**Background**

Drivers of 1/8-scale radio-controlled racing cars need a standard-size steering servo that is fast, strong and repairable at the track. We want a high-speed servo for club and national racers, at 3,000 a year.

**Goals**

- 0.062 s per 60° (968°/s) and 2.94 N·m at stall, both at 8.4 V. A quarter of that torque is held continuously.
- The horn takes a sideways pull of 147 N (15 kg) at 20 mm radius.
- Travel of at least ±60°, with a positive limit within ±100° so that the linkage cannot wrap round.
- Free play at the horn under 1°.
- A jammed linkage must not burn the servo out.
- The lead can be changed without opening the case.
- Black, with bright detail that cannot rub off.

**Constraints**

- The car's bay is 20.5 x 42 mm, open at the end where the lead comes out, and 32 mm deep below the mounting seats. Up to 20 mm is free above them.
- Mounting: four M3 screws on 48.6 x 10 mm, with vibration kept off the electronics.
- Horns: standard 25-tooth spline, 5.9 mm across, with an M3 screw.
- Lead: standard three-way servo plug, 7.9 x 2.6 mm, two corners chamfered, contacts at 2.54 mm.
- Supply: 6.0 to 8.4 V from the receiver, at most 10 A for a moment.
- Mass: 90 g at most.
- Mud, splashes and grit, up to 45 °C, and kerb knocks. No formal sealing rating is needed.
- Works cost under €80, and tooling under €25,000 in all.
- We are a small precision engineering firm with milling, turning, gear cutting, grinding, presses, printing and small moulding machines. Casters, sinterers, sheet-metal shops, heat treaters, platers, board assemblers and catalogue houses are within reach.

# The design

### What the horn and the clock ask for

968°/s is 161 rpm. The output must also give 2.94 N·m at stall and hold 0.735 N·m. A 147 N pull at 20 mm radius is the same 2.94 N·m, so it acts together with stall and loads the output bearings as well.

A 16 x 16 mm brushless motor fits the 20 mm width. It gives 20 mN·m at stall, and 4,150 rpm/V x 8.4 V = 34,860 rpm free. These figures bound the ratio:

- Speed: at most 34,860 / 161 = 216.
- Torque, if the greased train passes 80%: at least 2.94 / (0.020 x 0.8) = 184.

I take 208.8:1, from 10:50, 13:47, 10:35 and 10:33 teeth.

### Four stages in a 37.4 mm room

With 1.3 mm walls, the gear room is 17.4 x 37.4 mm. Four stages in a row would need 9 + 9 + 9 + 10.75 = 37.75 mm between the end axes alone. So the gears fold back on themselves. The first and third gears share a middle pin, and the second gear turns on a far pin directly above the motor. The axes then span 19.75 mm.

The motor stands upright under a deck in the middle case. A hood on the deck covers its pinion and carries the far pin. The second wheel is a bell that drops over the hood, which puts its teeth below the third pinion.

| Choice | Taken | Alternative | Why it loses |
|---|---|---|---|
| Motor | brushless | brushed | brushes wear at 33,700 rpm, and the heat arises in the rotor, away from the case |
| Stages | four | three | at modules 0.3 and 0.5, the largest wheels that fit give about 5.6 x 5.6 x 3.3 = 103:1, under 184 |
| Output support | two ball bearings | plain bushes | their running clearance adds to the free play |
| Case | milled aluminium | die-cast | three dies would use up the tooling sum, and casting alloys anodise unevenly |
| Case | milled aluminium | moulded plastic | holds the motor's heat in |
| Angle sensor | magnet and chip | potentiometer | its track wears under constant small corrections |

### Carrying stall through the teeth and pins

The last mesh carries 2.94 N·m / 8.25 mm = 356 N. Over a 4.5 mm face at module 0.5, with a form factor of about 0.28, the pinion's root sees 565 MPa. That calls for case-hardened steel. The earlier stages drop to module 0.4 and 0.3.

The two meshes of the third gear push the middle pin the same way, with about 500 N together. Taken as one point load between the bushes, that bends the 2.49 mm pin with 810 MPa. Spread along the gear's bore it is less. Hardened bearing steel, which yields above about 1,500 MPa, bears either.

The output bearings sit 14.55 mm apart, centre to centre. With the horn's pull in its worst direction, 2 mm below the spline's tip:

- Upper, 6 x 13 x 3.5 mm: 201 N from the mesh + 211 N from the horn = 412 N, against a static rating of 440 N.
- Lower, 4 x 10 x 4 mm: 179 + 64 = 243 N, against 270 N.

### Ending the travel

A hardened 2 mm peg hangs under the output wheel, 5.8 mm from the axis, and runs in a track in the deck's solid front. It stops the output at ±90°. Stall presses it with 2.94 / 0.0058 = 507 N. Over the 1.6 x 1.95 mm that bears, that is about 160 MPa on the aluminium, which yields at about 275 MPa. The track's end is wider than the peg, so it beds in a little first. Firmware ends the travel 5° earlier, so that a running rotor does not strike the stop.

### Keeping play out

The pins are ground 0.01 mm under their seats and bores, and the later meshes have 0.025 mm of backlash. The first mesh is looser, because the motor and the middle pin are seated from opposite sides of the deck. The ratio makes that play negligible at the horn.

### Heat, mud and current

At stall the winding turns 8.7² x 0.93 = 70 W into heat. The controller allows full current for 0.3 s and then holds 2 A. A thermistor cuts the current back further. A soft pad takes the transistors' heat to the bottom cover, and the motor sits in a close aluminium chamber. Five grooves along each side of the case add surface. They are cut after anodising, so they are the bright detail as well.

In a reversal at full speed the rotor's own voltage adds to the supply's, and would drive about 2 x 8.7 = 17 A. So the controller first shorts the winding, which brakes the rotor without drawing on the supply, and raises the reverse voltage only as the rotor slows. The two voltages together then never pass 8.4 V, and the current stays within 8.7 A.

A 0.5 mm cord in a 0.4 mm rebate seals each case joint. An O-ring seals the shaft, and a rubber collar seals the socket.

### What each piece is made of

| Pieces | Material | Process, and what it asks |
|---|---|---|
| Three case parts | aluminium 6061-T6 | milled, anodised black; rounded inside corners, every pocket open to a cutter |
| Output gear, wheels, pinions | steel 16MnCr5 | turned, hobbed, case-hardened, ground; pinion teeth run the full length |
| Gear pins | bearing steel 100Cr6 | hardened and ground; plain cylinders |
| Bushes, magnet holder | brass C360 | turned; bushes reamed again once pressed in |
| Tab inserts | TPU | injection moulded; side pins form the holes |
| Socket collar | NBR | rubber moulded; a side core forms the plug's way |
| Thermal pad | silicone | die-cut from strip |
| Two boards | FR4 | etched and assembled |

Each of the first three wheels is pressed onto its pinion's own teeth, turned down at one end, so no key is needed. The motor, bearings, seals, screws, washers, peg, magnet and connectors are bought.

### No wires inside

The motor's terminals are soldered straight into the main board. The sensor board, under the output shaft, plugs onto it through a 2 x 3 connector. The car's lead plugs into a keyed header on the main board.

### Building it and opening it again

1. Press the lower bearing and the deck's bush into the middle case, and screw the sensor board under the deck.
2. Solder the motor to the main board in a fixture, and test the pair.
3. Insert this unit from below, screw the motor on through the deck, push the collar in, and close the base.
4. Stack the pins and greased gears from above, with the first gear going in before the pins.
5. Fit the top cover with its bearing, seal and bushes, then the tab inserts.
6. Teach the closed servo its centre from its two hard stops.

Four screws open the gears for service. Changing the motor means taking the gears out first, since its screws lie under the second wheel.

### Against the brief

| Target | Verdict |
|---|---|
| 968°/s | to be tested; 1,002°/s without drag leaves only 3%. If drag takes more, the ratio must drop towards 184 |
| 2.94 N·m | to be tested; 3.3 N·m at 80% efficiency, and 70.4% is needed |
| A quarter held | missed in still air, even at 20 °C, and to be tested in moving air; 2 A gives about 0.77 N·m, but the thermistor folds it back from 70 °C. In still air the case's 61 cm² then shed about 1.5 W at 45 °C and 3 W at 20 °C, and the winding makes 5 W. It needs a metal heat path to the car, or a motor with less loss |
| 147 N on the horn | to be tested; 94% of the upper bearing's static rating 2 mm below the spline's tip. With a link 5 mm above the tip the upper takes 201 + 282 = 483 N and the lower 179 + 135 = 314 N, 10% and 16% over their ratings, but ball bearings that turn slowly and needn't run silently may carry about twice the rating. The highest link that drivers fit must still be tried at stall, for play and rough running |
| Travel and limit | met at stall: ±85° commanded, stop at ±90°; a blow against the stop is to be tested |
| Play under 1° | to be tested; about 0.5° estimated |
| Bay | met: 20 x 40 mm, with the collar 1.5 mm out at the open end; 27.4 mm below the seats, 17 mm above |
| Mounting, horn, plug | met by size |
| 6.0 to 8.4 V, 10 A | to be tested; 8.7 A at stall, and the controller keeps reversals within the same, which makes them a little slower |
| 90 g | met: the pieces add up to about 79 g |
| Jam, 45 °C, splashes, grit, vibration | to be tested |
| Kerb knocks | to be tested; a hard blow can exceed the bearings' ratings. A larger lower bearing would run into the peg's stop, and the next upper one, 6 x 15 x 5 mm, would break through the cover's boss. So the instructions must ask for a sprung servo saver in the car's steering, set to yield just above stall. Whether all the cars have one is still to be asked of the buyer; if not, boss and stop must be redrawn for larger bearings |
| Lead change, looks | met: the lead unplugs from outside, and the bright grooves are bare metal cut into the black case |
| Cost and tooling | not costed; the undied case, stock motor and bearings, and absence of wiring serve them. Machining and lapping at 3,000 a year, and the moulds, must be costed before release |

Weak spots I accept:
- The pinion bores need lapping by hand after hardening and pressing, or some gears will bind.
- With the power off, the output can be turned back.

design.py (build123d, millimetres) builds the pieces and their assembly, and ends with product, the parts list, where each made piece names the folder of its shop programs. Its other words: bodies: what moves as one, the first standing still; joins: how the copies of a body hold; joints: a tree, each at 0 in the pose drawn; stops: copies that meet at the end of a range; couples: gears, screws, belts and cables; cables: drawn only; order: each copy with the way it comes from, and how far; show: about six seconds of the product at work; yearly: how many are made in a year; spec: the ratings, loads, sizes and flows of such a product; drives: what moves each axis; tools: tool points with their payload. Part 1 of 2:

FILE: design.py
"""Standard-size brushless steering servo with a 25-tooth spline: 2.94 N m and 0.062 s per 60 degrees at 8.4 V."""
import math
from collections import namedtuple

from build123d import *


# Case. The socket end faces -y; heights are from the base.
WIDTH = 20
LENGTH = 40
CORNER = 1.3  # chamfer of the four upright corners
BASE_CHAMFER = 0.6
LOW_JOINT, TOP_JOINT, SEAM = 3.3, 23.6, 0.1  # the middle case's edges are broken, which marks both joints
SEAT, ROOF, ROOF_CHAMFER = 34, 37.9, 1.1  # seats of the top screws; roof of the gear house
HOUSE_FRONT = -7  # where the gear house's slanted front meets the sides
CONE_FOOT_R, CONE_TOP_R, CONE_TOP = 9.5, 8, 38.4
RING_FOOT_R, RING_LEAN, RING_CHAMFER, RING_TOP = 6.7, 30, 0.4, 40.3
RING_NECK = RING_TOP - RING_CHAMFER
RING_NECK_R = RING_FOOT_R - (RING_NECK - CONE_TOP) * math.tan(math.radians(RING_LEAN))
RING_TOP_R = RING_NECK_R - RING_CHAMFER
GROOVES, GROOVE_W, GROOVE_PITCH, GROOVE_Z = 5, 1.3, 2.5, 8.5
GROOVE_CORNER = 2.1  # how far the grooves reach in on the end faces
GROOVE_DEPTH = 1  # along the sides
WALL, PILOT_PLAY, LEAD_IN = 1.3, 0.03, 0.3
ROOM_W, ROOM_L = WIDTH - 2 * WALL, LENGTH - 2 * WALL
SEAL_CORD, REBATE_W, REBATE_DEPTH = 0.5, 0.65, 0.4  # joint seals, squeezed 20 %

# Case screws: M2 button heads.
SCREW_X = 7.8
SCREW_Y = LENGTH / 2 - (WIDTH / 2 - SCREW_X)
SCREW_PLACES = [(sx * SCREW_X, sy * SCREW_Y) for sy in (-1, 1) for sx in (-1, 1)]
HEAD_D, HEAD_H, KEY_AF = 3.4, 1.2, 1.3
TOP_NOTCH_R, LOW_NOTCH_R = 2, 1.8
TOP_SCREW_L, LOW_SCREW_L, SCREW_CLEAR = 14, 5, 2.2
Thread = namedtuple("Thread", "d pitch core depth drilled")
TOP_THREAD, LOW_THREAD = Thread(2, 0.4, 1.6, 4.25, 4.9), Thread(2, 0.4, 1.6, 3.55, 4.2)
SENSOR_THREAD = Thread(1.6, 0.35, 1.25, 2.8, 3.4)
HORN_THREAD = Thread(3, 0.5, 2.5, 5.5, 6.5)

# Mounting tabs: the standard servo pattern, four 4.5 mm holes on 48.6 x 10.
TAB_Z, TAB_T, TAB_R, SLOT_W = 28.9, 2.2, 2, 3
TAB_SPAN, MOUNT_L, MOUNT_W, MOUNT_D = 54.2, 48.6, 10, 4.5
RIB_W, RIB_H = 2.2, 1.4
RIB_L = 6
PAD_T, PAD_GAP, PAD_EDGE, PAD_R = 1.5, 2.6, 0.4, 0.6  # the insert's pads above and below the tab
PAD_RIB_R, INSERT_HOLE, INSERT_PLAY = 1.6, 3.1, 0.05
WEB_T = 0.6  # the web that links the upper pads, thick enough to fill in the mould

# Socket, for the standard three-way servo plug (7.9 x 2.6, two corners chamfered).
SOCKET_Z, PIN_PITCH, PIN_SQUARE = 9, 2.54, 0.64
COLLAR_W, COLLAR_H, COLLAR_R, COLLAR_CHAMFER = 12.2, 8.2, 2.2, 0.6
MOUTH_W, MOUTH_H, MOUTH_R = 8.8, 4.5, 0.6
THROAT_W, THROAT_H, PLUG_KEY = 8.2, 3, 0.7
WAY_W, WAY_H, WAY_LEAD = 8.05, 2.75, 0.2  # the header is closer on the plug than the soft collar, so that its key stops a reversed one
COLLAR_T, MOUTH_DEPTH, NECK_L, NECK_SQUEEZE = 1.5, 2, 2.2, 0.2
SKIRT_T, SKIRT_SQUEEZE = 0.5, 0.25  # the collar's skirt seals on the header's face
WINDOW_W, WINDOW_H, WINDOW_R, WINDOW_DEPTH = 10.2, 5.8, 1.2, 2.7
BARB_W, BARB_H = 5, 0.65
HEADER_W, HEADER_H, HEADER_L, HEADER_BACK = 9.8, 4.8, 7, 1.3
HEADER_Y = -LENGTH / 2 + WINDOW_DEPTH
HEADER_LEG_Y = HEADER_Y + HEADER_L + 0.9
COLLAR_DEPTH = WINDOW_DEPTH + SKIRT_SQUEEZE

# Gear train, 208.8:1, with 20 degree teeth: module, teeth, profile shift, face width, backlash
Gear = namedtuple("Gear", "module teeth shift face backlash", defaults=(0,))
PRESSURE_ANGLE = 20
# The first wheel is cut smaller and thinner than its pinion asks, since the motor and the middle pin are seated from opposite sides of the deck
MOTOR_PINION, WHEEL_1 = Gear(0.3, 10, 0.4, 1.8), Gear(0.3, 50, -0.5, 1.2, 0.05)
PINION_1, WHEEL_2 = Gear(0.3, 13, 0.55, 3), Gear(0.3, 47, -0.55, 1.5, 0.025)
PINION_2, WHEEL_3 = Gear(0.4, 10, 0.4, 6.25), Gear(0.4, 35, -0.4, 2.4, 0.025)
PINION_3, WHEEL_4 = Gear(0.5, 10, 0.4, 7.15), Gear(0.5, 33, -0.4, 4.5, 0.025)
END_PLAY, WHEEL_GAP, GEAR_ROOM, TOOTH_CHAMFER, STUB_LEAD = 0.05, 0.2, 0.25, 0.1, 0.2
PRESS, LIGHT_PRESS, BOND_GAP = 0.02, 0.01, 0.02  # interference of wheels and bushes; of the bearings' outer rings; play of the bonded motor pinion
TIP_CHAMFER = 0.2  # under the third wheel's tips, which pass the fillet of the output shaft
BELL_D, BELL_BORE, BELL_WEB = 9.4, 7.2, 1.5  # the second wheel is a bell over the motor pinion's hood
# Lubricant: 0.3 g of lithium-soap synthetic gear grease with MoS2, NLGI 1, -40 to 150 C, friction 0.08 or less
# It goes on all teeth, pins, bores and thrust faces, the upper bearing and the shaft seal. The train then passes 80 % of the torque.


def centres(pinion, wheel):
    return pinion.module * (pinion.teeth + wheel.teeth) / 2


def tip_d(gear):
    return gear.module * (gear.teeth + 2 + 2 * gear.shift)


def root_d(gear):
    return gear.module * (gear.teeth - 2.5 + 2 * gear.shift)


def stub_d(pinion):
    """The pinion's teeth are turned down to this, and drive its wheel as a spline."""
    return pinion.module * (pinion.teeth + 1.2)


def pilot_d(pinion):
    """The drill that goes before the wheel's broach."""
    return round(root_d(pinion) + 0.85 * pinion.module, 1)


def countersink_d(pinion):
    """The wheel's lead-in, which reaches past the broached grooves."""
    return stub_d(pinion) + 0.1


# The axes, all in the middle plane
OUT_Y = -10
MID_Y = OUT_Y + centres(PINION_3, WHEEL_4)
FAR_Y = MID_Y + centres(PINION_2, WHEEL_3)
MOTOR_Y = MID_Y + centres(MOTOR_PINION, WHEEL_1)
TRAVEL = 90  # degrees each way to the hard stop

# Gear deck, pins and the stack of gears
DECK = 23.5
# The pins are ground under their seats and the gears' bores alike. With the teeth's backlash that leaves 0.5 degrees of free play at the spline.
MID_BORE, FAR_BORE, PIN_PLAY, PIN_CHAMFER, PIN_FLOAT = 2.5, 2, 0.01, 0.2, 0.15  # stall bends the middle pin with 575 MPa
BUSH_D, BUSH_PROUD, DECK_BUSH_L, COVER_BUSH_L = 4, 0.15, 1.6, 2.8
FAR_NOSE_D, FAR_NOSE_L = 3.2, 0.3  # the far bush's end is turned down, since the third wheel's teeth pass under its rim
DECK_SEAT, COVER_SEAT = DECK_BUSH_L - BUSH_PROUD, COVER_BUSH_L - BUSH_PROUD
WASHER_D, WASHER_T, WASHER_PLAY = 3.5, 0.2, 0.05
HOOD_R, HOOD_TOP, HOOD_BORE, HOOD_CEILING, FAR_PIN_SEAT = 3.3, 27.6, 4.2, 25.5, 1.6
NOSE_R, NOSE_BLEND, SLIDE_IN = 1.8, 1, 0.7  # the hood's nose round the far pin overhangs the first wheel, which slides in under it
GEAR_1_Z = DECK + BUSH_PROUD + END_PLAY
GEAR_2_Z = HOOD_TOP + WASHER_T + END_PLAY
GEAR_3_Z = GEAR_1_Z + PINION_1.face + WASHER_T + END_PLAY
GEARS_TOP = GEAR_3_Z + PINION_3.face
WHEEL_2_Z = GEAR_1_Z + WHEEL_1.face + WHEEL_GAP
WHEEL_3_Z = GEARS_TOP - WHEEL_3.face
WHEEL_4_Z = WHEEL_3_Z - GEAR_ROOM - WHEEL_4.face
BELL_DEPTH = GEAR_2_Z - WHEEL_2_Z
RIM_W, RIM_TOP = 0.7, WHEEL_4_Z - GEAR_ROOM
LOW_CEILING, HIGH_CEILING, HIGH_ROOM_R = SEAT - 0.8, GEARS_TOP + END_PLAY + BUSH_PROUD, 8.2
CHANNEL_W, CHANNEL_TOP = 5, ROOF - 1  # lightens the roof round the bushes
PINS_TOP = HIGH_CEILING + COVER_SEAT - PIN_FLOAT
MID_PIN_Z, FAR_PIN_Z = DECK - DECK_SEAT, HOOD_TOP - FAR_PIN_SEAT
MID_PIN_L, FAR_PIN_L = PINS_TOP - MID_PIN_Z, PINS_TOP - FAR_PIN_Z

# Output shaft. The spline is the standard 25T servo spline, 5.9 across, tapped M3.
SPLINE_D, SPLINE_TIP, SPLINE_CHAMFER = 5.9, 44.4, 0.3
SPLINE_TEETH, SPLINE_ROOT, SPLINE_L = 25, 5.3, 4.3  # the gaps are 90 degree vees
# Bearings L-1360 (ISO size 618/6) and MR104ZZ, with static ratings of 440 and 270 N: stall with the worst pull on the horn gives them 410 and 245 N
Bearing = namedtuple("Bearing", "bore outside width inner_ring ball")
UPPER_BEARING, LOWER_BEARING, RACEWAY = Bearing(6, 13, 3.5, 8, 2), Bearing(4, 10, 4, 5.8, 1.6), 0.25
UPPER_BEARING_Z, LOWER_BEARING_Z = HIGH_CEILING, DECK - LOWER_BEARING.width
UPPER_SEAT_D, LOWER_SEAT_D = UPPER_BEARING.outside - LIGHT_PRESS, LOWER_BEARING.outside - LIGHT_PRESS
JOURNAL_PLAY = 0.01  # g6: the shaft slides into the inner rings, so that no force of assembly passes through the balls
UPPER_JOURNAL, LOWER_JOURNAL = UPPER_BEARING.bore - JOURNAL_PLAY, LOWER_BEARING.bore - JOURNAL_PLAY
RING_RELIEF_D, RING_RELIEF, DECK_BORE = 11, 0.2, 8.6  # the seats' shoulders touch only the outer rings
WELL_D, WELL_R = 10.4, 0.5  # the way down to the lower seat, whose rounded floor leads the bearing in
HUB_D, SHOULDER_D, SHOULDER_R, RELIEF_W, RELIEF_DEPTH, SHAFT_BORE_L = 5, 6.6, 0.5, 0.5, 0.1, 4
RECESS_R, RECESS_W, RECESS_DEPTH, RECESS_FILLET, RECESS_ANGLE = 4.6, 3, 2.7, 0.5, 270  # lightens the output wheel, but not at the peg
SHAFT_CORD, GLAND_D, GLAND_L, LIP_BORE = 0.8, 7.3, 1, 6.2
PEG_D, PEG_L, PEG_R, PEG_SEAT, TRACK_W = 2, 6, 5.8, 3.6, 2.5  # the stop peg hangs under the output wheel, in a track of the deck
PEG_HOLE, PEG_VENT = 2.04, 1.9  # the peg is bonded: a drive fit would crack the hardened rim
PEG_Z = WHEEL_4_Z + PEG_SEAT - PEG_L
TRACK_FLOOR = PEG_Z - GEAR_ROOM
TRACK_ANGLE = TRAVEL - math.degrees((TRACK_W - PEG_D) / 2 / PEG_R)
MAGNET_D, MAGNET_T, MAGNET_SEAT, CUP_D, CUP_L, SPIGOT_D, SPIGOT_L, GLUE_GAP = 3, 1.5, 3.05, 3.9, 2.1, 2, 3, 0.04  # the cup passes through the lower bearing

# Motor: 16 mm brushless, 6 mm pilot, two M1.6 on a 10 mm circle
MOTOR_D, MOTOR_L, MOTOR_FACE, MOTOR_BORE = 16, 16, DECK - 1.9, 16.1
MOTOR_PILOT_D, MOTOR_PILOT_L, MOTOR_PCD, MOTOR_SCREW_CLEAR, MOTOR_SHAFT_D = 6, 1, 10, 1.8, 1.5
MOTOR_SHAFT_FLAT = 1.35  # across the shaft's flat
MOTOR_PINION_Z = GEAR_1_Z + WHEEL_1.face / 2 - MOTOR_PINION.face / 2
CAN_WALL, END_BELL, ROTOR_D, AIR_GAP, STACK_L = 0.5, 2.25, 7, 0.25, 9
PHASE_PIN_D, HALL_PIN_D, TERMINAL_L, TERMINAL_POINT = 0.8, 0.45, 1.9, 0.15
PHASE_PINS = [(4.4 * k, 3.75) for k in (-1, 0, 1)]
HALL_PINS = [(1.27 * k, -6.8) for k in (-2, -1, 0, 1, 2)]
SMALL_SCREW_D, MOTOR_SCREW_L, SENSOR_SCREW_L, SMALL_HEAD_D, SMALL_HEAD_H = 1.6, 4, 3, 3.2, 1.3  # ISO 7045 M1.6

# Electronics room, boards and pad
BAY_CORNER, BAY_R = 5, 3
BOARD_T, BOARD_PLAY, LEDGE, LEDGE_W, LEDGE_RELIEF = 0.8, 0.15, 5.3, 0.5, 0.5
BOARD_Z = LEDGE - BOARD_T
FLOOR, LIP_W, LIP_TOP = 0.9, 0.8, BOARD_Z - 0.1
BAY_BACK, REAR_ROOM_TOP = 0.8, 17.5
SENSOR_SEAT = LOWER_BEARING_Z - CUP_L - 2.5  # the angle chip, 1.75 high, lies 0.75 under the magnet
SENSOR_Z = SENSOR_SEAT - BOARD_T
CHIP_ROOM_W, CHIP_ROOM_L, CHIP_ROOM_TOP, SENSOR_LEDGE_BACK = 8.4, 16.6, LOWER_BEARING_Z - 0.8, -7.5
SENSOR_W, SENSOR_FRONT, SENSOR_BACK, SENSOR_R = 15.8, -4.4, 9, 2  # from the output's axis; 0.3 clear of the room's walls
SENSOR_SCREW_X, SENSOR_HOLE = 6, 1.8
HEADER_HOLE, PHASE_HOLE, HALL_HOLE, STACK_HOLE = 1.1, 1.1, 0.7, 0.8
# The sensor board stacks on the main board with a standard 2 x 3 pin header and socket at 2 mm pitch.
STACK_AT, STACK_GRID, STACK_PITCH, STACK_PIN, STACK_FUNNEL = (4.3, -3.5), (3, 2), 2, 0.5, 0.5
STACK_SOCKET_H, STACK_BASE_H, STACK_POST, STACK_TAIL = 6.35, 2, 4, 2.8
THERMAL_W, THERMAL_L, THERMAL_T, THERMAL_R, THERMAL_Y = 14, 9, 3.5, 2, 8.3  # a soft gap pad, which the MOSFETs squeeze by 20 %

ON_FLOOR = (Align.CENTER, Align.CENTER, Align.MIN)
HANGING = (Align.CENTER, Align.CENTER, Align.MAX)


# ---------------------------------------------------------------- outlines and features that several pieces share
def level(z):
    return Plane.XY.offset(z)


def polar(r, degrees):
    return r * math.cos(math.radians(degrees)), r * math.sin(math.radians(degrees))


def case_outline():
    with BuildSketch() as outline:
        Rectangle(WIDTH, LENGTH)
        chamfer(outline.vertices(), CORNER)
    return outline.sketch


def gear_room(grow=0):
    """The top cover's room, which is also the pilot of the deck's rim."""
    with BuildSketch() as outline:
        SlotOverall(ROOM_L + 2 * grow, ROOM_W + 2 * grow, rotation=90)
    return outline.sketch


def deck_outline():
    """The hollow in the rim for the first two wheels; before it the rim is solid, and takes the stop peg."""
    front, back = MID_Y - SLIDE_IN, (ROOM_L - ROOM_W) / 2
    with BuildSketch() as outline:
        with Locations((0, (front + back) / 2)):
            SlotCenterToCenter(back - front, ROOM_W - 2 * (PILOT_PLAY + RIM_W), rotation=90)
    return outline.sketch


def high_room():
    with BuildSketch() as outline:
        with Locations((0, (OUT_Y + FAR_Y) / 2)):
            SlotCenterToCenter(FAR_Y - OUT_Y, 2 * HIGH_ROOM_R, rotation=90)
    return outline.sketch


def channel_path():
    """The middle of the channel that runs round both bushes under the roof."""
    r = HIGH_ROOM_R - CHANNEL_W / 2
    with BuildLine() as path:
        Line((r, MID_Y), (r, FAR_Y))
        CenterArc((0, FAR_Y), r, 0, 180)
        Line((-r, FAR_Y), (-r, MID_Y))
    return path.wire()


def board_bay(grow=0):
    """The recess for the main board: its corners pass inside the screws."""
    with BuildSketch() as outline:
        Rectangle(ROOM_W + 2 * grow, ROOM_L + 2 * grow)
        chamfer(outline.vertices(), BAY_CORNER + grow * (2 - math.sqrt(2)))
        fillet(outline.vertices(), BAY_R + grow)
    return outline.sketch


def electronics_room():
    front, half = -ROOM_L / 2, ROOM_W / 2 - LEDGE_W
    nose = ROOM_W / 2 - BAY_CORNER
    side = [(nose, front), (half, front + half - nose), (half, BAY_BACK)]
    with BuildSketch() as outline:
        Polygon(*side, *[(-x, y) for x, y in side[::-1]], align=None)
        fillet(outline.vertices(), BAY_R)
    return outline.sketch


def rear_room():
    """The corners behind the motor are hollow."""
    with BuildSketch() as outline:
        add(board_bay(-LEDGE_W))
        with Locations((0, MOTOR_Y - BAY_R)):
            Rectangle(WIDTH, LENGTH, align=(Align.CENTER, Align.MAX), mode=Mode.SUBTRACT)
        fillet(outline.vertices().group_by(Axis.Y)[0], BAY_R)
    return outline.sketch


def chip_rooms():
    """Two pockets under the deck, which leave a ledge on each side for the sensor board."""
    with BuildSketch() as between:
        with Locations((0, OUT_Y)):
            RectangleRounded(CHIP_ROOM_W, CHIP_ROOM_L, BAY_R)
    with BuildSketch() as behind:
        with Locations((0, (SENSOR_LEDGE_BACK + BAY_BACK) / 2)):
            RectangleRounded(ROOM_W - 2 * LEDGE_W, BAY_BACK - SENSOR_LEDGE_BACK, BAY_R)
    return between.sketch, behind.sketch


def window():
    with BuildSketch() as outline:
        with Locations((0, SOCKET_Z)):
            RectangleRounded(WINDOW_W, WINDOW_H, WINDOW_R)
    return outline.sketch


def corner_notches(radius, places):
    """Room round the screw heads, open to the corners."""
    with BuildSketch() as notches:
        with Locations(*[(x + math.copysign(radius, x), y + math.copysign(radius, y)) for x, y in places]):
            RectangleRounded(4 * radius, 4 * radius, radius)
    return notches.sketch


def groove_floor(run_out=0):
    """What the cooling grooves leave of the case's section; the corner facets may run out past the end faces."""
    with BuildSketch() as outline:
        Rectangle(WIDTH - 2 * GROOVE_DEPTH, LENGTH + 2 * run_out)
        chamfer(outline.vertices(), GROOVE_CORNER - GROOVE_DEPTH + run_out)
    return outline.sketch


def mount_slots(shrink=0):
    """Holes of the tab at +y, and the slots that open them to its end."""
    with BuildSketch() as slots:
        with Locations((-MOUNT_W / 2, MOUNT_L / 2), (MOUNT_W / 2, MOUNT_L / 2)):
            Circle(MOUNT_D / 2 - shrink)
            Rectangle(SLOT_W - 2 * shrink, (TAB_SPAN - MOUNT_L) / 2, align=(Align.CENTER, Align.MIN))
    return slots.sketch


def tab_outline():
    with BuildSketch() as outline:
        RectangleRounded(WIDTH, TAB_SPAN, TAB_R)
        with PolarLocations(0, 2):
            add(mount_slots(), mode=Mode.SUBTRACT)
    return outline.sketch


def house_outline():
    """The gear house behind the cone, with slanted fronts that run into it."""
    side = [(WIDTH / 2 + OUT_Y - HOUSE_FRONT, OUT_Y), (WIDTH / 2, HOUSE_FRONT), (WIDTH / 2, LENGTH / 2)]
    with BuildSketch() as outline:
        Polygon(*side, *[(-x, y) for x, y in side[::-1]], align=None)
    return outline.sketch


def hood_outline():
    with BuildSketch() as outline:
        with Locations((0, FAR_Y)):
            Circle(HOOD_R)
        with Locations((0, MID_Y)):
            Circle(tip_d(WHEEL_1) / 2 + GEAR_ROOM, mode=Mode.SUBTRACT)
        with Locations((0, FAR_Y)):
            Circle(NOSE_R)
        fillet(outline.vertices().sort_by_distance((0, FAR_Y - NOSE_R))[:2], NOSE_BLEND)
    return outline.sketch


def plug_way(width, height, key=PLUG_KEY):
    """The keyed way for the servo plug: its lower corners are chamfered."""
    with BuildSketch() as outline:
        Rectangle(width, height)
        chamfer(outline.vertices().group_by(Axis.Y)[0], key)
    return outline.sketch


def arc_slot(r, middle, angle, width):
    with BuildSketch() as outline:
        with BuildLine(mode=Mode.PRIVATE) as path:
            CenterArc((0, 0), r, middle - angle / 2, angle)
        SlotArc(path.edge(), width)
    return outline.sketch


def turned(*points):
    """A solid of revolution about z, from (diameter, height) points."""
    with BuildPart() as solid:
        with BuildSketch(Plane.XZ):
            with BuildLine():
                Polyline(*[(d / 2, z) for d, z in points], close=True)
            make_face()
        revolve(axis=Axis.Z)
    return solid.part


def seat(d, depth, lead=LEAD_IN):
    """A flat-bottomed bore with a lead-in, sunk from z = 0."""
    return turned((0, 0), (d + 2 * lead, 0), (d, -lead), (d, -depth), (0, -depth))


def bearing_well():
    """Sunk from the rim's top at z = 0 to just under the deck."""
    with BuildPart() as well:
        Cylinder(WELL_D / 2, RIM_TOP - DECK + WELL_R, align=HANGING)
        fillet(well.edges().group_by(Axis.Z)[0], WELL_R)
    return well.part


def tapped(thread):
    """A blind tapped hole, sunk from z = 0, that ends in the point of a 140 degree drill."""
    point = thread.core / 2 * math.tan(math.radians(20))
    return turned((0, 0), (thread.d, 0), (thread.d, -thread.depth), (thread.core, -thread.depth), (thread.core, -thread.drilled), (0, -thread.drilled - point))


def from_below(x, y, z):
    return Location((x, y, z), (180, 0, 0))


def half_tooth(gear, r):
    """Half the angle that an involute tooth covers at radius r, in degrees."""
    pressure, pitch_r = math.radians(PRESSURE_ANGLE), gear.module * gear.teeth / 2
    here = math.acos(min(1, pitch_r * math.cos(pressure) / r))
    thick = gear.module * (math.pi / 2 + 2 * gear.shift * math.tan(pressure)) - gear.backlash
    return math.degrees(thick / (2 * pitch_r) + math.tan(pressure) - pressure - math.tan(here) + here)


def teeth(gear, outside=None):
    """The toothed outline, with a tooth on +x."""
    root, tip, step = root_d(gear) / 2, (outside or tip_d(gear)) / 2, 360 / gear.teeth
    base = max(root + 0.55 * gear.module, gear.module * gear.teeth / 2 * math.cos(math.radians(PRESSURE_ANGLE)))
    with BuildSketch() as outline:
        with BuildLine():
            for k in range(gear.teeth):
                def flank(r, side):
                    return polar(r, k * step + side * half_tooth(gear, r))
                for side in (-1, 1):
                    ThreePointArc(flank(base, side), flank((base + tip) / 2, side), flank(tip, side))
                Line(flank(tip, -1), flank(tip, 1))
                ThreePointArc(flank(base, 1), polar(root, (k + 0.5) * step), polar(base, (k + 1) * step - half_tooth(gear, base)))
        make_face()
    return outline.sketch


def broach_points(pinion):
    """The wheel's bore, which is tight on the pinion's turned-down teeth."""
    radii = [pilot_d(pinion) / 2 - 0.02, (pilot_d(pinion) + stub_d(pinion)) / 4, (stub_d(pinion) - PRESS) / 2]
    tooth = [(r, -half_tooth(pinion, r)) for r in radii] + [(r, half_tooth(pinion, r)) for r in radii[::-1]]
    return [polar(r, k * 360 / pinion.teeth + a) for k in range(pinion.teeth) for r, a in tooth]


def splined_bore(pinion):
    with BuildSketch() as outline:
        Polygon(*broach_points(pinion), align=None)
        Circle(pilot_d(pinion) / 2)
    return outline.sketch


# ---------------------------------------------------------------- case
BOSS = [(2 * CONE_FOOT_R, SEAT), (2 * CONE_TOP_R, CONE_TOP), (2 * RING_FOOT_R, CONE_TOP), (2 * RING_NECK_R, RING_NECK), (2 * RING_TOP_R, RING_TOP)]
UPPER_BEARING_TOP = UPPER_BEARING_Z + UPPER_BEARING.width
GLAND_Z = UPPER_BEARING_TOP + RING_RELIEF


def make_top_cover():
    with BuildPart() as cover:
        with BuildSketch(level(SEAT)):
            add(house_outline())
        extrude(amount=ROOF - SEAT)
        roof_edges = cover.edges().group_by(Axis.Z)[-1].filter_by_position(Axis.Y, HOUSE_FRONT, LENGTH)
        chamfer(roof_edges, ROOF_CHAMFER)
        with Locations((0, OUT_Y)):
            add(turned((0, SEAT), *BOSS, (0, RING_TOP)))
        with BuildSketch(level(SEAT)):
            add(corner_notches(TOP_NOTCH_R, SCREW_PLACES))
        extrude(amount=RING_TOP - SEAT, mode=Mode.SUBTRACT)
        with BuildSketch(level(TOP_JOINT)):
            add(case_outline())
        extrude(amount=SEAT - TOP_JOINT)
        # Tabs, each with a rib beneath.
        with BuildSketch(level(TAB_Z)):
            add(tab_outline())
        extrude(amount=TAB_T)
        with BuildSketch(Plane.YZ):
            end = LENGTH / 2
            Polygon((-end - RIB_L, TAB_Z), (-end, TAB_Z - RIB_H), (end, TAB_Z - RIB_H), (end + RIB_L, TAB_Z), align=None)
        extrude(amount=RIB_W / 2, both=True)
        # Gear room, with the seal's rebate at its mouth
        with BuildSketch(level(TOP_JOINT)):
            add(gear_room())
        extrude(amount=LOW_CEILING - TOP_JOINT, mode=Mode.SUBTRACT)
        with BuildSketch(level(TOP_JOINT)):
            add(gear_room(REBATE_W))
        extrude(amount=REBATE_DEPTH, mode=Mode.SUBTRACT)
        with BuildSketch(level(LOW_CEILING)):
            add(high_room())
        extrude(amount=HIGH_CEILING - LOW_CEILING, mode=Mode.SUBTRACT)
        with BuildSketch(level(HIGH_CEILING)):
            SlotArc(channel_path(), CHANNEL_W)
        extrude(amount=CHANNEL_TOP - HIGH_CEILING, mode=Mode.SUBTRACT)
        # Seats of the upper bearing, the shaft seal and the bushes
        with Locations(from_below(0, OUT_Y, HIGH_CEILING)):
            add(seat(UPPER_SEAT_D, UPPER_BEARING.width), mode=Mode.SUBTRACT)
        with Locations((0, OUT_Y, GLAND_Z)):
            Cylinder(RING_RELIEF_D / 2, RING_RELIEF, align=HANGING, mode=Mode.SUBTRACT)
            Cylinder(GLAND_D / 2, GLAND_L, align=ON_FLOOR, mode=Mode.SUBTRACT)
            Hole(LIP_BORE / 2)
        with Locations(*[from_below(0, y, HIGH_CEILING) for y in (MID_Y, FAR_Y)]):
            add(seat(BUSH_D, COVER_SEAT, LEAD_IN / 2), mode=Mode.SUBTRACT)
        with Locations(*[(x, y, SEAT) for x, y in SCREW_PLACES]):
            Hole(SCREW_CLEAR / 2, SEAT - TOP_JOINT)
    return cover.part


def make_middle_case():
    with BuildPart() as case:
        with BuildSketch(level(LOW_JOINT)):
            add(case_outline())
        extrude(amount=TOP_JOINT - LOW_JOINT)
        chamfer(case.edges().filter_by(Plane.XY), SEAM)
        for k in range(GROOVES):
            with BuildSketch(level(GROOVE_Z + k * GROOVE_PITCH)):
                Rectangle(WIDTH + 2, LENGTH + 2)
                add(groove_floor(2), mode=Mode.SUBTRACT)
            extrude(amount=GROOVE_W / 2, both=True, mode=Mode.SUBTRACT)
        # The deck's rim pilots the top cover; the hood over the motor pinion carries the far pin
        with BuildSketch(level(TOP_JOINT)):
            add(gear_room(-PILOT_PLAY))
        extrude(amount=RIM_TOP - TOP_JOINT)
        chamfer(case.edges().group_by(Axis.Z)[-1], LEAD_IN)
        with BuildSketch(level(DECK)):
            add(deck_outline())
        extrude(amount=RIM_TOP - DECK, mode=Mode.SUBTRACT)
        with BuildSketch(level(DECK)):
            add(hood_outline())
        extrude(amount=HOOD_TOP - DECK)
        # Track of the stop peg
        with BuildSketch(level(TRACK_FLOOR)):
            with Locations((0, OUT_Y)):
                add(arc_slot(PEG_R, -90, 2 * TRACK_ANGLE, TRACK_W))
        extrude(amount=RIM_TOP - TRACK_FLOOR, mode=Mode.SUBTRACT)
        # Seal rebate, board recess, the relief inside its ledge, and the rooms before and behind the motor
        rooms = [(board_bay(REBATE_W), LOW_JOINT + REBATE_DEPTH), (board_bay(), LEDGE), (board_bay(-LEDGE_W), LEDGE + LEDGE_RELIEF),
                 (electronics_room(), SENSOR_SEAT), (rear_room(), REAR_ROOM_TOP)]
        for outline, top in rooms:
            with BuildSketch(level(LOW_JOINT)):
                add(outline)
            extrude(amount=top - LOW_JOINT, mode=Mode.SUBTRACT)
        with BuildSketch(level(SENSOR_SEAT)):
            add(chip_rooms())
        extrude(amount=CHIP_ROOM_TOP - SENSOR_SEAT, mode=Mode.SUBTRACT)
        # Motor chamber
        with Locations((0, MOTOR_Y, LOW_JOINT)):
            for d, top in ((MOTOR_BORE, MOTOR_FACE), (MOTOR_PILOT_D, MOTOR_FACE + MOTOR_PILOT_L), (HOOD_BORE, HOOD_CEILING)):
                Cylinder(d / 2, top - LOW_JOINT, align=ON_FLOOR, mode=Mode.SUBTRACT)
        with Locations(*[(side * MOTOR_PCD / 2, MOTOR_Y, DECK) for side in (-1, 1)]):
            Hole(MOTOR_SCREW_CLEAR / 2, DECK - MOTOR_FACE)
        # Seats of the lower bearing, the bush and the far pin
        with Locations((0, OUT_Y, RIM_TOP)):
            add(bearing_well(), mode=Mode.SUBTRACT)
            CounterBoreHole(DECK_BORE / 2, LOWER_SEAT_D / 2, RIM_TOP - LOWER_BEARING_Z, RIM_TOP - CHIP_ROOM_TOP)
        with Locations((0, MID_Y, DECK)):
            add(seat(BUSH_D, DECK_SEAT, LEAD_IN / 2), mode=Mode.SUBTRACT)
        with Locations((0, FAR_Y, HOOD_TOP)):
            add(seat(FAR_BORE, FAR_PIN_SEAT, LEAD_IN / 2), mode=Mode.SUBTRACT)
        # Tapped holes
        with Locations(*[(x, y, TOP_JOINT) for x, y in SCREW_PLACES]):
            add(tapped(TOP_THREAD), mode=Mode.SUBTRACT)
        with Locations(*[from_below(x, y, LOW_JOINT) for x, y in SCREW_PLACES]):
            add(tapped(LOW_THREAD), mode=Mode.SUBTRACT)
        with Locations(*[from_below(side * SENSOR_SCREW_X, OUT_Y, SENSOR_SEAT) for side in (-1, 1)]):
            add(tapped(SENSOR_THREAD), mode=Mode.SUBTRACT)
        # Socket window.
        with BuildSketch(Plane.XZ.offset(LENGTH / 2)):
            add(window())
        extrude(amount=-WINDOW_DEPTH, mode=Mode.SUBTRACT)
    return case.part


def make_bottom_cover():
    with BuildPart() as cover:
        with BuildSketch():
            add(case_outline())
        extrude(amount=LOW_JOINT)
        chamfer(cover.edges().group_by(Axis.Z)[0], BASE_CHAMFER)
        with BuildSketch():
            add(corner_notches(LOW_NOTCH_R, SCREW_PLACES))
        extrude(amount=HEAD_H, mode=Mode.SUBTRACT)
        # The lip pilots in the middle case, carries the seal and keeps the board on its ledge
        with BuildSketch(level(LOW_JOINT)):
            add(board_bay(-PILOT_PLAY))
        extrude(amount=LIP_TOP - LOW_JOINT)
        chamfer(cover.edges().group_by(Axis.Z)[-1], LEAD_IN)
        with BuildSketch(level(FLOOR)):
            add(board_bay(-PILOT_PLAY - LIP_W))
        extrude(amount=LIP_TOP - FLOOR, mode=Mode.SUBTRACT)
        with Locations(*SCREW_PLACES):
            Hole(SCREW_CLEAR / 2)
    return cover.part


# ---------------------------------------------------------------- soft mouldings
def make_tab_insert():
    """Two grommets linked by a web. The origin lies midway between the holes, in the middle of the tab's thickness."""
    near, far = LENGTH / 2 - MOUNT_L / 2 + INSERT_PLAY, (TAB_SPAN - MOUNT_L) / 2
    with BuildPart() as insert:
        with BuildSketch(level(TAB_T / 2)) as pad:
            with Locations((PAD_GAP / 2, near)):
                Rectangle((WIDTH - PAD_GAP) / 2, far - near, align=(Align.MIN, Align.MIN))
            for x, y, r in ((WIDTH / 2, far, TAB_R), (WIDTH / 2, near, PAD_R), (PAD_GAP / 2, far, PAD_R), (PAD_GAP / 2, near, PAD_RIB_R)):
                fillet(pad.vertices().sort_by_distance((x, y))[0], r)
        extrude(amount=PAD_T)
        fillet(insert.edges().group_by(Axis.Z)[-1], PAD_EDGE)
        mirror(about=Plane.XY)
        mirror(about=Plane.YZ)
        with BuildSketch():
            with Locations((0, -MOUNT_L / 2)):
                add(mount_slots())
        extrude(amount=TAB_T / 2, both=True)
        with Locations((0, 0, TAB_T / 2)):
            Box(PAD_GAP + 2 * PAD_R, 2 * (far - PAD_R), WEB_T, align=ON_FLOOR)
        with GridLocations(MOUNT_W, 0, 2, 1):
            Hole(INSERT_HOLE / 2)
    return insert.part


def make_socket_collar():
    """z = 0 is the outside of the case's wall, and +z points out."""
    with BuildPart() as collar:
        with BuildSketch():
            RectangleRounded(COLLAR_W, COLLAR_H, COLLAR_R)
        extrude(amount=COLLAR_T)
        chamfer(collar.edges().group_by(Axis.Z)[-1], COLLAR_CHAMFER)
        # The neck is squeezed in the window, the skirt against the header, and two barbs catch behind the wall
        with BuildSketch():
            RectangleRounded(WINDOW_W + 2 * NECK_SQUEEZE, WINDOW_H + 2 * NECK_SQUEEZE, WINDOW_R + NECK_SQUEEZE)
        extrude(amount=-NECK_L)
        with BuildSketch():
            RectangleRounded(THROAT_W + 2 * SKIRT_T, THROAT_H + 2 * SKIRT_T, SKIRT_T)
        extrude(amount=-COLLAR_DEPTH)
        with BuildSketch(Plane.YZ):
            side = [(WINDOW_H / 2 + NECK_SQUEEZE, -NECK_L), (WINDOW_H / 2 + BARB_H, -WALL - 0.4), (WINDOW_H / 2 + BARB_H, -WALL)]
            Polygon(*side, *[(-y, z) for y, z in side[::-1]], align=None)
        extrude(amount=BARB_W / 2, both=True)
        with BuildSketch(level(COLLAR_T)):
            RectangleRounded(MOUTH_W, MOUTH_H, MOUTH_R)
        with BuildSketch(level(COLLAR_T - MOUTH_DEPTH)):
            RectangleRounded(THROAT_W - PLUG_KEY, THROAT_H - PLUG_KEY, MOUTH_R)
        loft(mode=Mode.SUBTRACT)
        with BuildSketch(level(COLLAR_T)):
            add(plug_way(THROAT_W, THROAT_H))
        extrude(amount=-COLLAR_T - COLLAR_DEPTH, mode=Mode.SUBTRACT)
    return collar.part


def make_thermal_pad():
    with BuildPart() as pad:
        with BuildSketch():
            RectangleRounded(THERMAL_W, THERMAL_L, THERMAL_R)
        extrude(amount=THERMAL_T)
    return pad.part


# ---------------------------------------------------------------- gear train
def output_profile():
    """(diameter, height) of the output gear's blank, from its lower end to the spline's tip."""
    low, high, wheel = LOWER_JOURNAL, UPPER_JOURNAL, tip_d(WHEEL_4)
    hub, shoulder, face = DECK + END_PLAY, UPPER_BEARING_Z - END_PLAY, WHEEL_4_Z + WHEEL_4.face
    spline, c = SPLINE_TIP - SPLINE_L, 2 * TOOTH_CHAMFER
    points = [(low - 2 * LEAD_IN, LOWER_BEARING_Z), (low, LOWER_BEARING_Z + LEAD_IN), (low, hub), (HUB_D, hub), (HUB_D, WHEEL_4_Z),
              (wheel - 2 * c, WHEEL_4_Z), (wheel, WHEEL_4_Z + c), (wheel, face - c), (wheel - 2 * c, face),
              (SHOULDER_D, face), (SHOULDER_D, shoulder), (high, shoulder), (high, spline - 2 * c), (SPLINE_D, spline - c),
              (SPLINE_D, SPLINE_TIP - SPLINE_CHAMFER), (SPLINE_D - 2 * SPLINE_CHAMFER, SPLINE_TIP)]
    return [(d, z - LOWER_BEARING_Z) for d, z in points]


OUTPUT_L = SPLINE_TIP - LOWER_BEARING_Z
OUTPUT_WHEEL_Z = WHEEL_4_Z - LOWER_BEARING_Z
RELIEFS = [(LOWER_JOURNAL, LOWER_BEARING.width + END_PLAY - RELIEF_W), (UPPER_JOURNAL, UPPER_BEARING_Z - END_PLAY - LOWER_BEARING_Z)]


def make_output_gear():
    with BuildPart() as gear:
        add(turned((0, 0), *output_profile(), (0, OUTPUT_L)))
        wheel_face = gear.edges().filter_by_position(Axis.Z, OUTPUT_WHEEL_Z + WHEEL_4.face - 0.01, OUTPUT_WHEEL_Z + WHEEL_4.face + 0.01)
        fillet(wheel_face.filter_by(GeomType.CIRCLE).sort_by(SortBy.RADIUS)[0], SHOULDER_R)
        with BuildSketch(level(OUTPUT_WHEEL_Z)):
            Circle(tip_d(WHEEL_4))
            add(teeth(WHEEL_4, tip_d(WHEEL_4) + 0.04), mode=Mode.SUBTRACT)
        extrude(amount=WHEEL_4.face, mode=Mode.SUBTRACT)
        with BuildSketch(level(OUTPUT_L)):
            with PolarLocations(SPLINE_ROOT / 2, SPLINE_TEETH):
                vee = (SPLINE_D - SPLINE_ROOT) / 2 + 0.05
                Polygon((0, 0), (vee, -vee), (vee, vee), align=None)
        extrude(amount=-SPLINE_L, mode=Mode.SUBTRACT)
        with BuildSketch(level(OUTPUT_WHEEL_Z)):
            add(arc_slot(RECESS_R, 180, RECESS_ANGLE, RECESS_W))
        extrude(amount=RECESS_DEPTH, mode=Mode.SUBTRACT)
        fillet(gear.edges(Select.LAST).group_by(Axis.Z)[-1], RECESS_FILLET)
        for d, z in RELIEFS:
            with BuildSketch(level(z)):
                Circle(d / 2 + RELIEF_DEPTH)
                Circle(d / 2 - RELIEF_DEPTH, mode=Mode.SUBTRACT)
            extrude(amount=RELIEF_W, mode=Mode.SUBTRACT)
        with Locations((0, 0, OUTPUT_L)):
            add(tapped(HORN_THREAD), mode=Mode.SUBTRACT)
        with Locations(from_below(0, 0, 0)):
            add(seat(SPIGOT_D, SHAFT_BORE_L, LEAD_IN / 2), mode=Mode.SUBTRACT)
        with Locations(from_below(PEG_R, 0, OUTPUT_WHEEL_Z)):
            CounterBoreHole(PEG_VENT / 2, PEG_HOLE / 2, PEG_SEAT, WHEEL_4.face)
    return gear.part


def pinion_profile(gear, stub=0):
    """(diameter, height) of a pinion's blank; the first stub mm are turned down for its wheel, and are not case-hardened."""
    tip, c = tip_d(gear), TOOTH_CHAMFER
    start = [(stub_d(gear) - 2 * STUB_LEAD, 0), (stub_d(gear), STUB_LEAD), (stub_d(gear), stub), (tip, stub)] if stub else [(tip - 2 * c, 0), (tip, c)]
    return [*start, (tip, gear.face - c), (tip - 2 * c, gear.face)]


def shaft_points():
    """The motor pinion's bore, which slides on the motor's flatted shaft and is bonded there."""
    r, flat = (MOTOR_SHAFT_D + BOND_GAP) / 2, MOTOR_SHAFT_FLAT - (MOTOR_SHAFT_D - BOND_GAP) / 2
    start = math.degrees(math.acos(flat / r))
    return [polar(r, start + (360 - 2 * start) * k / 40) for k in range(41)]


def pinion(gear, bore, stub=0):
    with BuildPart() as part:
        with BuildSketch():
            add(teeth(gear, tip_d(gear) + 0.02))
        extrude(amount=gear.face)
        add(turned((bore, 0), *pinion_profile(gear, stub), (bore, gear.face)), mode=Mode.INTERSECT)
    return part.part


def make_motor_pinion():
    with BuildPart() as part:
        add(pinion(MOTOR_PINION, 0))
        with BuildSketch():
            Polygon(*shaft_points(), align=None)
        extrude(amount=MOTOR_PINION.face, mode=Mode.SUBTRACT)
    return part.part


def make_first_pinion():
    return pinion(PINION_1, MID_BORE, WHEEL_1.face)


def make_second_pinion():
    return pinion(PINION_2, FAR_BORE, BELL_WEB)


def make_third_pinion():
    return pinion(PINION_3, MID_BORE, WHEEL_3.face)


def countersink(on):
    return turned((0, 0), (countersink_d(on), 0), (0, -countersink_d(on) / 2))


def wheel(gear, on):
    """The pinion enters from the upper face."""
    with BuildPart() as part:
        with BuildSketch():
            add(teeth(gear))
            add(splined_bore(on), mode=Mode.SUBTRACT)
        extrude(amount=gear.face)
        with Locations((0, 0, gear.face)):
            add(countersink(on), mode=Mode.SUBTRACT)
    return part.part


def make_first_wheel():
    return wheel(WHEEL_1, PINION_1)


def make_second_wheel():
    with BuildPart() as bell:
        with BuildSketch():
            add(teeth(WHEEL_2))
        extrude(amount=WHEEL_2.face)
        Cylinder(BELL_D / 2, BELL_DEPTH + BELL_WEB, align=ON_FLOOR)
        Cylinder(BELL_BORE / 2, BELL_DEPTH, align=ON_FLOOR, mode=Mode.SUBTRACT)
        with BuildSketch(level(BELL_DEPTH)):
            add(splined_bore(PINION_2))
        extrude(amount=BELL_WEB, mode=Mode.SUBTRACT)
        with Locations((0, 0, BELL_DEPTH + BELL_WEB)):
            add(countersink(PINION_2), mode=Mode.SUBTRACT)
    return bell.part


def make_third_wheel():
    tip, face = tip_d(WHEEL_3), WHEEL_3.face
    with BuildPart() as part:
        add(wheel(WHEEL_3, PINION_3))
        add(turned((tip - 2 * TIP_CHAMFER, face), (tip + 2 * TIP_CHAMFER, face - 2 * TIP_CHAMFER), (tip + 2 * TIP_CHAMFER, face)), mode=Mode.SUBTRACT)
    return part.part


def pin(d, length, lead):
    with BuildPart() as part:
        Cylinder(d / 2, length, align=ON_FLOOR)
        chamfer(part.edges().filter_by(GeomType.CIRCLE), lead)
    return part.part


def make_middle_pin():
    return pin(MID_BORE - PIN_PLAY, MID_PIN_L, PIN_CHAMFER)


def make_far_pin():
    return pin(FAR_BORE - PIN_PLAY, FAR_PIN_L, PIN_CHAMFER)


def bush(bore, length):
    """The end at z = 0 goes into the seat; the other takes the pin and the gear's thrust."""
    with BuildPart() as part:
        Cylinder((BUSH_D + PRESS) / 2, length, align=ON_FLOOR)
        chamfer(part.edges().filter_by(GeomType.CIRCLE), LEAD_IN / 2)
        with Locations((0, 0, length)):
            add(seat(bore, length, LEAD_IN / 2), mode=Mode.SUBTRACT)
    return part.part


def make_pin_bush():
    return bush(MID_BORE, DECK_BUSH_L)


def make_middle_bush():
    return bush(MID_BORE, COVER_BUSH_L)


def make_far_bush():
    with BuildPart() as part:
        add(bush(FAR_BORE, COVER_BUSH_L))
        with BuildSketch(level(COVER_BUSH_L)):
            Circle(BUSH_D)
            Circle(FAR_NOSE_D / 2, mode=Mode.SUBTRACT)
        extrude(amount=-FAR_NOSE_L, mode=Mode.SUBTRACT)
    return part.part


def make_magnet_holder():
    """Brass, so that the steel shaft doesn't short the magnet's field."""
    with BuildPart() as holder:
        Cylinder(CUP_D / 2, CUP_L, align=ON_FLOOR)
        Cylinder((SPIGOT_D - GLUE_GAP) / 2, CUP_L + SPIGOT_L, align=ON_FLOOR)
        ends = holder.edges().filter_by(GeomType.CIRCLE).group_by(Axis.Z)
        chamfer(ends[0] + ends[-1], LEAD_IN / 2)
        Cylinder(MAGNET_SEAT / 2, MAGNET_T, align=ON_FLOOR, mode=Mode.SUBTRACT)
    return holder.part


# ---------------------------------------------------------------- boards
HEADER_HOLES = [(k * PIN_PITCH, HEADER_LEG_Y) for k in (-1, 0, 1)]
PHASE_HOLES = [(x, MOTOR_Y + y) for x, y in PHASE_PINS]
HALL_HOLES = [(x, MOTOR_Y + y) for x, y in HALL_PINS]
STACK_PINS = [((column - 1) * STACK_PITCH, (0.5 - row) * STACK_PITCH) for column in range(STACK_GRID[0]) for row in range(STACK_GRID[1])]
STACK_HOLES = [(STACK_AT[0] + x, STACK_AT[1] - OUT_Y + y) for x, y in STACK_PINS]
STACK_W, STACK_D = (count * STACK_PITCH for count in STACK_GRID)


def main_board_outline():
    return board_bay(-BOARD_PLAY)


def sensor_board_outline():
    with BuildSketch() as outline:
        with Locations((0, (SENSOR_FRONT + SENSOR_BACK) / 2)):
            RectangleRounded(SENSOR_W, SENSOR_BACK - SENSOR_FRONT, SENSOR_R)
    return outline.sketch


def make_main_board():
    with BuildPart() as board:
        with BuildSketch():
            add(main_board_outline())
            for places, d in ((HEADER_HOLES, HEADER_HOLE), (PHASE_HOLES, PHASE_HOLE), (HALL_HOLES, HALL_HOLE)):
                with Locations(*places):
                    Circle(d / 2, mode=Mode.SUBTRACT)
        extrude(amount=BOARD_T)
    return board.part


def make_sensor_board():
    with BuildPart() as board:
        with BuildSketch():
            add(sensor_board_outline())
            with GridLocations(2 * SENSOR_SCREW_X, 0, 2, 1):
                Circle(SENSOR_HOLE / 2, mode=Mode.SUBTRACT)
            with Locations(*STACK_HOLES):
                Circle(STACK_HOLE / 2, mode=Mode.SUBTRACT)
        extrude(amount=BOARD_T)
    return board.part


# ---------------------------------------------------------------- bought parts
def make_motor_stator():
    """Can and end bells, with the terminals; z = 0 is the mounting face."""
    with BuildPart() as stator:
        Cylinder(MOTOR_D / 2, MOTOR_L, align=HANGING)
        Cylinder((MOTOR_PILOT_D - 0.02) / 2, MOTOR_PILOT_L - 0.1, align=ON_FLOOR)
        ends = stator.edges().filter_by(GeomType.CIRCLE)
        chamfer(ends.group_by(SortBy.RADIUS)[-1] + ends.group_by(Axis.Z)[-1], LEAD_IN)
        with Locations((0, 0, -END_BELL)):
            Cylinder(MOTOR_D / 2 - CAN_WALL, MOTOR_L - 2 * END_BELL, align=HANGING, mode=Mode.SUBTRACT)
        with Locations((0, 0, MOTOR_PILOT_L)):
            Hole((MOTOR_SHAFT_D + 0.04) / 2)
        with GridLocations(MOTOR_PCD, 0, 2, 1):
            Hole(SMALL_SCREW_D / 2, END_BELL)
        for places, d in ((PHASE_PINS, PHASE_PIN_D), (HALL_PINS, HALL_PIN_D)):
            with Locations(*[(x, y, -MOTOR_L) for x, y in places]):
                Cylinder(d / 2, TERMINAL_L, align=HANGING)
        chamfer(stator.edges().group_by(Axis.Z)[0], TERMINAL_POINT)
    return stator.part


def make_motor_winding():
    """Six wound poles in a laminated ring."""
    with BuildPart() as winding:
        with BuildSketch():
            Circle(MOTOR_D / 2 - CAN_WALL)
            Circle(MOTOR_D / 2 - CAN_WALL - 1, mode=Mode.SUBTRACT)
        extrude(amount=STACK_L / 2, both=True)
        with BuildSketch():
            with PolarLocations(ROTOR_D / 2 + AIR_GAP, 6):
                Rectangle(2.9, 3.6, align=(Align.MIN, Align.CENTER))
        extrude(amount=STACK_L / 2 + 1, both=True)
    return winding.part

def make_motor_rotor():
    with BuildPart() as rotor:
        with Locations((0, 0, -MOTOR_L)):
            Cylinder(MOTOR_SHAFT_D / 2, MOTOR_L + MOTOR_PINION_Z + MOTOR_PINION.face - MOTOR_FACE, align=ON_FLOOR)
        with Locations((0, 0, -MOTOR_L / 2)):
            Cylinder(ROTOR_D / 2, STACK_L + 1)
            Cylinder(MOTOR_SHAFT_D, MOTOR_L - 2 * END_BELL - 0.1)
        with Locations((MOTOR_SHAFT_FLAT - MOTOR_SHAFT_D / 2, 0, MOTOR_PINION_Z - MOTOR_FACE)):
            Box(MOTOR_SHAFT_D, MOTOR_SHAFT_D, MOTOR_PINION.face, align=(Align.MIN, Align.CENTER, Align.MIN), mode=Mode.SUBTRACT)
    return rotor.part


def bearing_ring(size, outer):
    """The outer ring with the room that the balls take, or the inner ring with their raceway."""
    with BuildPart() as ring:
        with BuildSketch():
            Circle(size.outside / 2 if outer else size.inner_ring / 2)
            Circle(size.inner_ring / 2 + 0.04 if outer else size.bore / 2, mode=Mode.SUBTRACT)
        extrude(amount=size.width)
        chamfer(ring.edges().filter_by(GeomType.CIRCLE).group_by(SortBy.RADIUS)[-1 if outer else 0], 0.1)
        with Locations((0, 0, size.width / 2)):
            Torus((size.inner_ring + size.ball) / 2 - RACEWAY, size.ball / 2 - (0.04 if outer else 0), mode=Mode.ADD if outer else Mode.SUBTRACT)
    return ring.part


def make_upper_outer_ring():
    return bearing_ring(UPPER_BEARING, True)


def make_upper_inner_ring():
    return bearing_ring(UPPER_BEARING, False)


def make_lower_outer_ring():
    return bearing_ring(LOWER_BEARING, True)


def make_lower_inner_ring():
    return bearing_ring(LOWER_BEARING, False)


def joint_seal(outline):
    """A round cord stretched along an outline."""
    path = outline.wire()
    with BuildPart() as seal:
        with BuildSketch(Plane(path @ 0, z_dir=path % 0)):
            Circle(SEAL_CORD / 2)
        sweep(path=path)
    return seal.part


def make_upper_seal():
    return joint_seal(gear_room(SEAL_CORD / 2 - PILOT_PLAY))


def make_lower_seal():
    return joint_seal(board_bay(SEAL_CORD / 2 - PILOT_PLAY))


def make_shaft_seal():
    with BuildPart() as seal:
        Torus((UPPER_BEARING.bore + SHAFT_CORD) / 2, SHAFT_CORD / 2)
    return seal.part


def case_screw(length):
    r = HEAD_D / 2
    with BuildPart() as screw:
        with BuildSketch(Plane.XZ) as head:
            with BuildLine():
                Polyline((r, 0.4), (r, 0), (0, 0), (0, HEAD_H), (r / 2, HEAD_H))
                RadiusArc((r / 2, HEAD_H), (r, 0.4), 0.9)
            make_face()
            fillet(head.vertices().sort_by_distance((r, 0))[0], 0.2)
        revolve(axis=Axis.Z)
        Cylinder(TOP_THREAD.d / 2, length, align=HANGING)
        chamfer(screw.edges().group_by(Axis.Z)[0], 0.2)
        with BuildSketch(level(HEAD_H)):
            RegularPolygon(KEY_AF / 2, 6, major_radius=False)
        extrude(amount=-0.9, mode=Mode.SUBTRACT)
    return screw.part


def make_top_screw():
    return case_screw(TOP_SCREW_L)


def make_bottom_screw():
    return case_screw(LOW_SCREW_L)


def small_screw(length):
    with BuildPart() as screw:
        add(turned((0, -length), (1.2, -length), (SMALL_SCREW_D, 0.2 - length), (SMALL_SCREW_D, 0),
                   (SMALL_HEAD_D, 0), (SMALL_HEAD_D, 0.6), (2, SMALL_HEAD_H), (0, SMALL_HEAD_H)))
        with BuildSketch(level(SMALL_HEAD_H)):
            Rectangle(1.6, 0.4)
            Rectangle(0.4, 1.6)
        extrude(amount=-0.7, mode=Mode.SUBTRACT)
    return screw.part


def make_motor_screw():
    return small_screw(MOTOR_SCREW_L)


def make_sensor_screw():
    return small_screw(SENSOR_SCREW_L)


def thrust_washer(bore):
    with BuildPart() as washer:
        Cylinder(WASHER_D / 2, WASHER_T, align=ON_FLOOR)
        Hole((bore + WASHER_PLAY) / 2)
    return washer.part


def make_middle_washer():
    return thrust_washer(MID_BORE)


def make_far_washer():
    return thrust_washer(FAR_BORE)


def make_stop_peg():
    return pin(PEG_D, PEG_L, PIN_CHAMFER)


def make_magnet():
    return pin(MAGNET_D, MAGNET_T, 0.15)


def make_header_shroud():
    """z = 0 is its mouth, and +z points out; it stands on the board on a foot."""
    with BuildPart() as shroud:
        Box(HEADER_W, HEADER_H, HEADER_L, align=HANGING)
        with Locations((0, LEDGE - SOCKET_Z, -1)):
            Box(HEADER_W - 2, SOCKET_Z - LEDGE, HEADER_L - 1, align=(Align.CENTER, Align.MIN, Align.MAX))
        with BuildSketch():
            add(plug_way(WAY_W, WAY_H))
        extrude(amount=HEADER_BACK - HEADER_L, mode=Mode.SUBTRACT)
        # The flats have a lead-in; the key's corners have none, and meet a reversed plug squarely.
        with BuildSketch():
            add(plug_way(THROAT_W, THROAT_H, PLUG_KEY + (THROAT_W - WAY_W + THROAT_H - WAY_H) / 2))
        with BuildSketch(level(-WAY_LEAD)):
            add(plug_way(WAY_W, WAY_H))
        loft(mode=Mode.SUBTRACT)
        with GridLocations(PIN_PITCH, 0, 3, 1):
            Box(PIN_SQUARE, PIN_SQUARE, HEADER_L, align=HANGING, mode=Mode.SUBTRACT)
    return shroud.part


def make_header_pin():
    """A square pin, bent down into the board; the origin is at the bend."""
    with BuildPart() as contact:
        with BuildLine() as path:
            FilletPolyline((0, HEADER_Y + 0.2 - HEADER_LEG_Y, 0), (0, 0, 0), (0, 0, BOARD_Z - 1 - SOCKET_Z), radius=0.5)
        with BuildSketch(Plane.XZ.offset(HEADER_LEG_Y - HEADER_Y - 0.2)):
            Rectangle(PIN_SQUARE, PIN_SQUARE)
        sweep(path=path.line)
        chamfer(contact.edges().group_by(Axis.Y)[0], 0.12)
    return contact.part


def make_sensor_socket():
    """It stands on the main board; each way has a funnel that finds its pin."""
    with BuildPart() as socket:
        Box(STACK_W, STACK_D, STACK_SOCKET_H, align=ON_FLOOR)
        with Locations(*[(x, y, STACK_SOCKET_H) for x, y in STACK_PINS]):
            Box(STACK_PIN, STACK_PIN, STACK_POST, align=HANGING, mode=Mode.SUBTRACT)
        top = socket.faces().sort_by(Axis.Z)[-1]
        chamfer([edge for mouth in top.inner_wires() for edge in mouth.edges()], STACK_FUNNEL)
    return socket.part


def make_sensor_plug():
    """It hangs under the sensor board, whose underside is z = 0."""
    with BuildPart() as plug:
        Box(STACK_W, STACK_D, STACK_BASE_H, align=HANGING)
        with Locations(*[(x, y, STACK_TAIL) for x, y in STACK_PINS]):
            Box(STACK_PIN, STACK_PIN, STACK_TAIL + STACK_BASE_H + STACK_POST, align=HANGING)
        ends = plug.edges().group_by(Axis.Z)
        chamfer(ends[0] + ends[-1], TERMINAL_POINT)
    return plug.part


# ---------------------------------------------------------------- assembly
def meshing(wheel, wheel_turn, pinion, toward):
    """The turn that puts a pinion's teeth into the gaps of a wheel; toward is the way from the wheel to the pinion."""
    passed = (toward - wheel_turn) * wheel.teeth / 360
    return (toward + 180 - (0.5 - passed) * 360 / pinion.teeth) % (360 / pinion.teeth)


OUTPUT_TURN = -90  # mid travel: the peg points to the socket end
GEAR_3_TURN = meshing(WHEEL_4, OUTPUT_TURN, PINION_3, 90)
GEAR_2_TURN = meshing(WHEEL_3, GEAR_3_TURN, PINION_2, 90)
GEAR_1_TURN = meshing(WHEEL_2, GEAR_2_TURN, PINION_1, -90)
ROTOR_TURN = meshing(WHEEL_1, GEAR_1_TURN, MOTOR_PINION, 90)


def on_axis(y, z, turn=0):
    return Location((0, y, z), (0, 0, turn))


def facing_out(y):
    return Location((0, y, SOCKET_Z), (90, 0, 0))


UP, DOWN = [0, 0, 1], [0, 0, -1]
ALUMINIUM, GEAR_STEEL, BRASS = "aluminium 6061-T6", "case-hardening steel 16MnCr5", "brass C360"
ANODISED, SOFT_BLACK = "#25282d anodised aluminium", "#2e3137 rubber"
MOTOR = "brushless motor 16 x 16 with Hall sensors, class F winding, 8.4 V, 2 A continuous, 4,150 rpm/V, 0.93 ohm; at stall 20 mN m and 8.7 A"
HEADER = "power and signal socket: shrouded right-angle header, 3 gold-plated pins at 2.54 mm"
MOTOR_TORQUE, STALL_TORQUE, FREE_SPEED = 0.02, 2.94, 968  # N m and degrees a second at 8.4 V; greased, 208.8:1 at 80 % gives 3.3 N m
RUNNING_TORQUE = STALL_TORQUE / 4  # at the motor's continuous current


def made(name, material, finish, **more):
    return {name: {"folder": name.lower().replace(" ", "_"), "material": material, "finish": finish, **more}}


def button_screw(length, grams):
    return {"bought": f"button head socket screw M2 x {length}, nickel-plated, with a locking patch", "material": "steel C45", "finish": "nickel", "grams": grams,
            "threads": [{"male": True, "d": TOP_THREAD.d, "pitch": TOP_THREAD.pitch, "from": [0, 0, 0], "to": [0, 0, -length]}]}


def ball_bearing(name, size, grams):
    return {"bought": f"ball bearing {name} {size.bore} x {size.outside} x {size.width}", "material": "bearing steel 100Cr6", "finish": "steel", "grams": grams}


def shim_washer(bore):
    return {"bought": f"bronze shim washer {bore} x {WASHER_D} x {WASHER_T}", "material": "phosphor bronze", "finish": "bronze", "grams": 0.01}


def hinge(name, y, z, **more):
    return {"name": name, "type": "hinge", "on": "case", "moves": name, "at": [0, y, z], "axis": UP, **more}


def put(copies, way, travel):
    return {"put": copies, "from": way, "travel": travel}


def copies(name, count):
    return [f"{name}-{k + 1}" for k in range(count)]


if __name__ == "__main__":
    insert, header_pin = make_tab_insert(), make_header_pin()
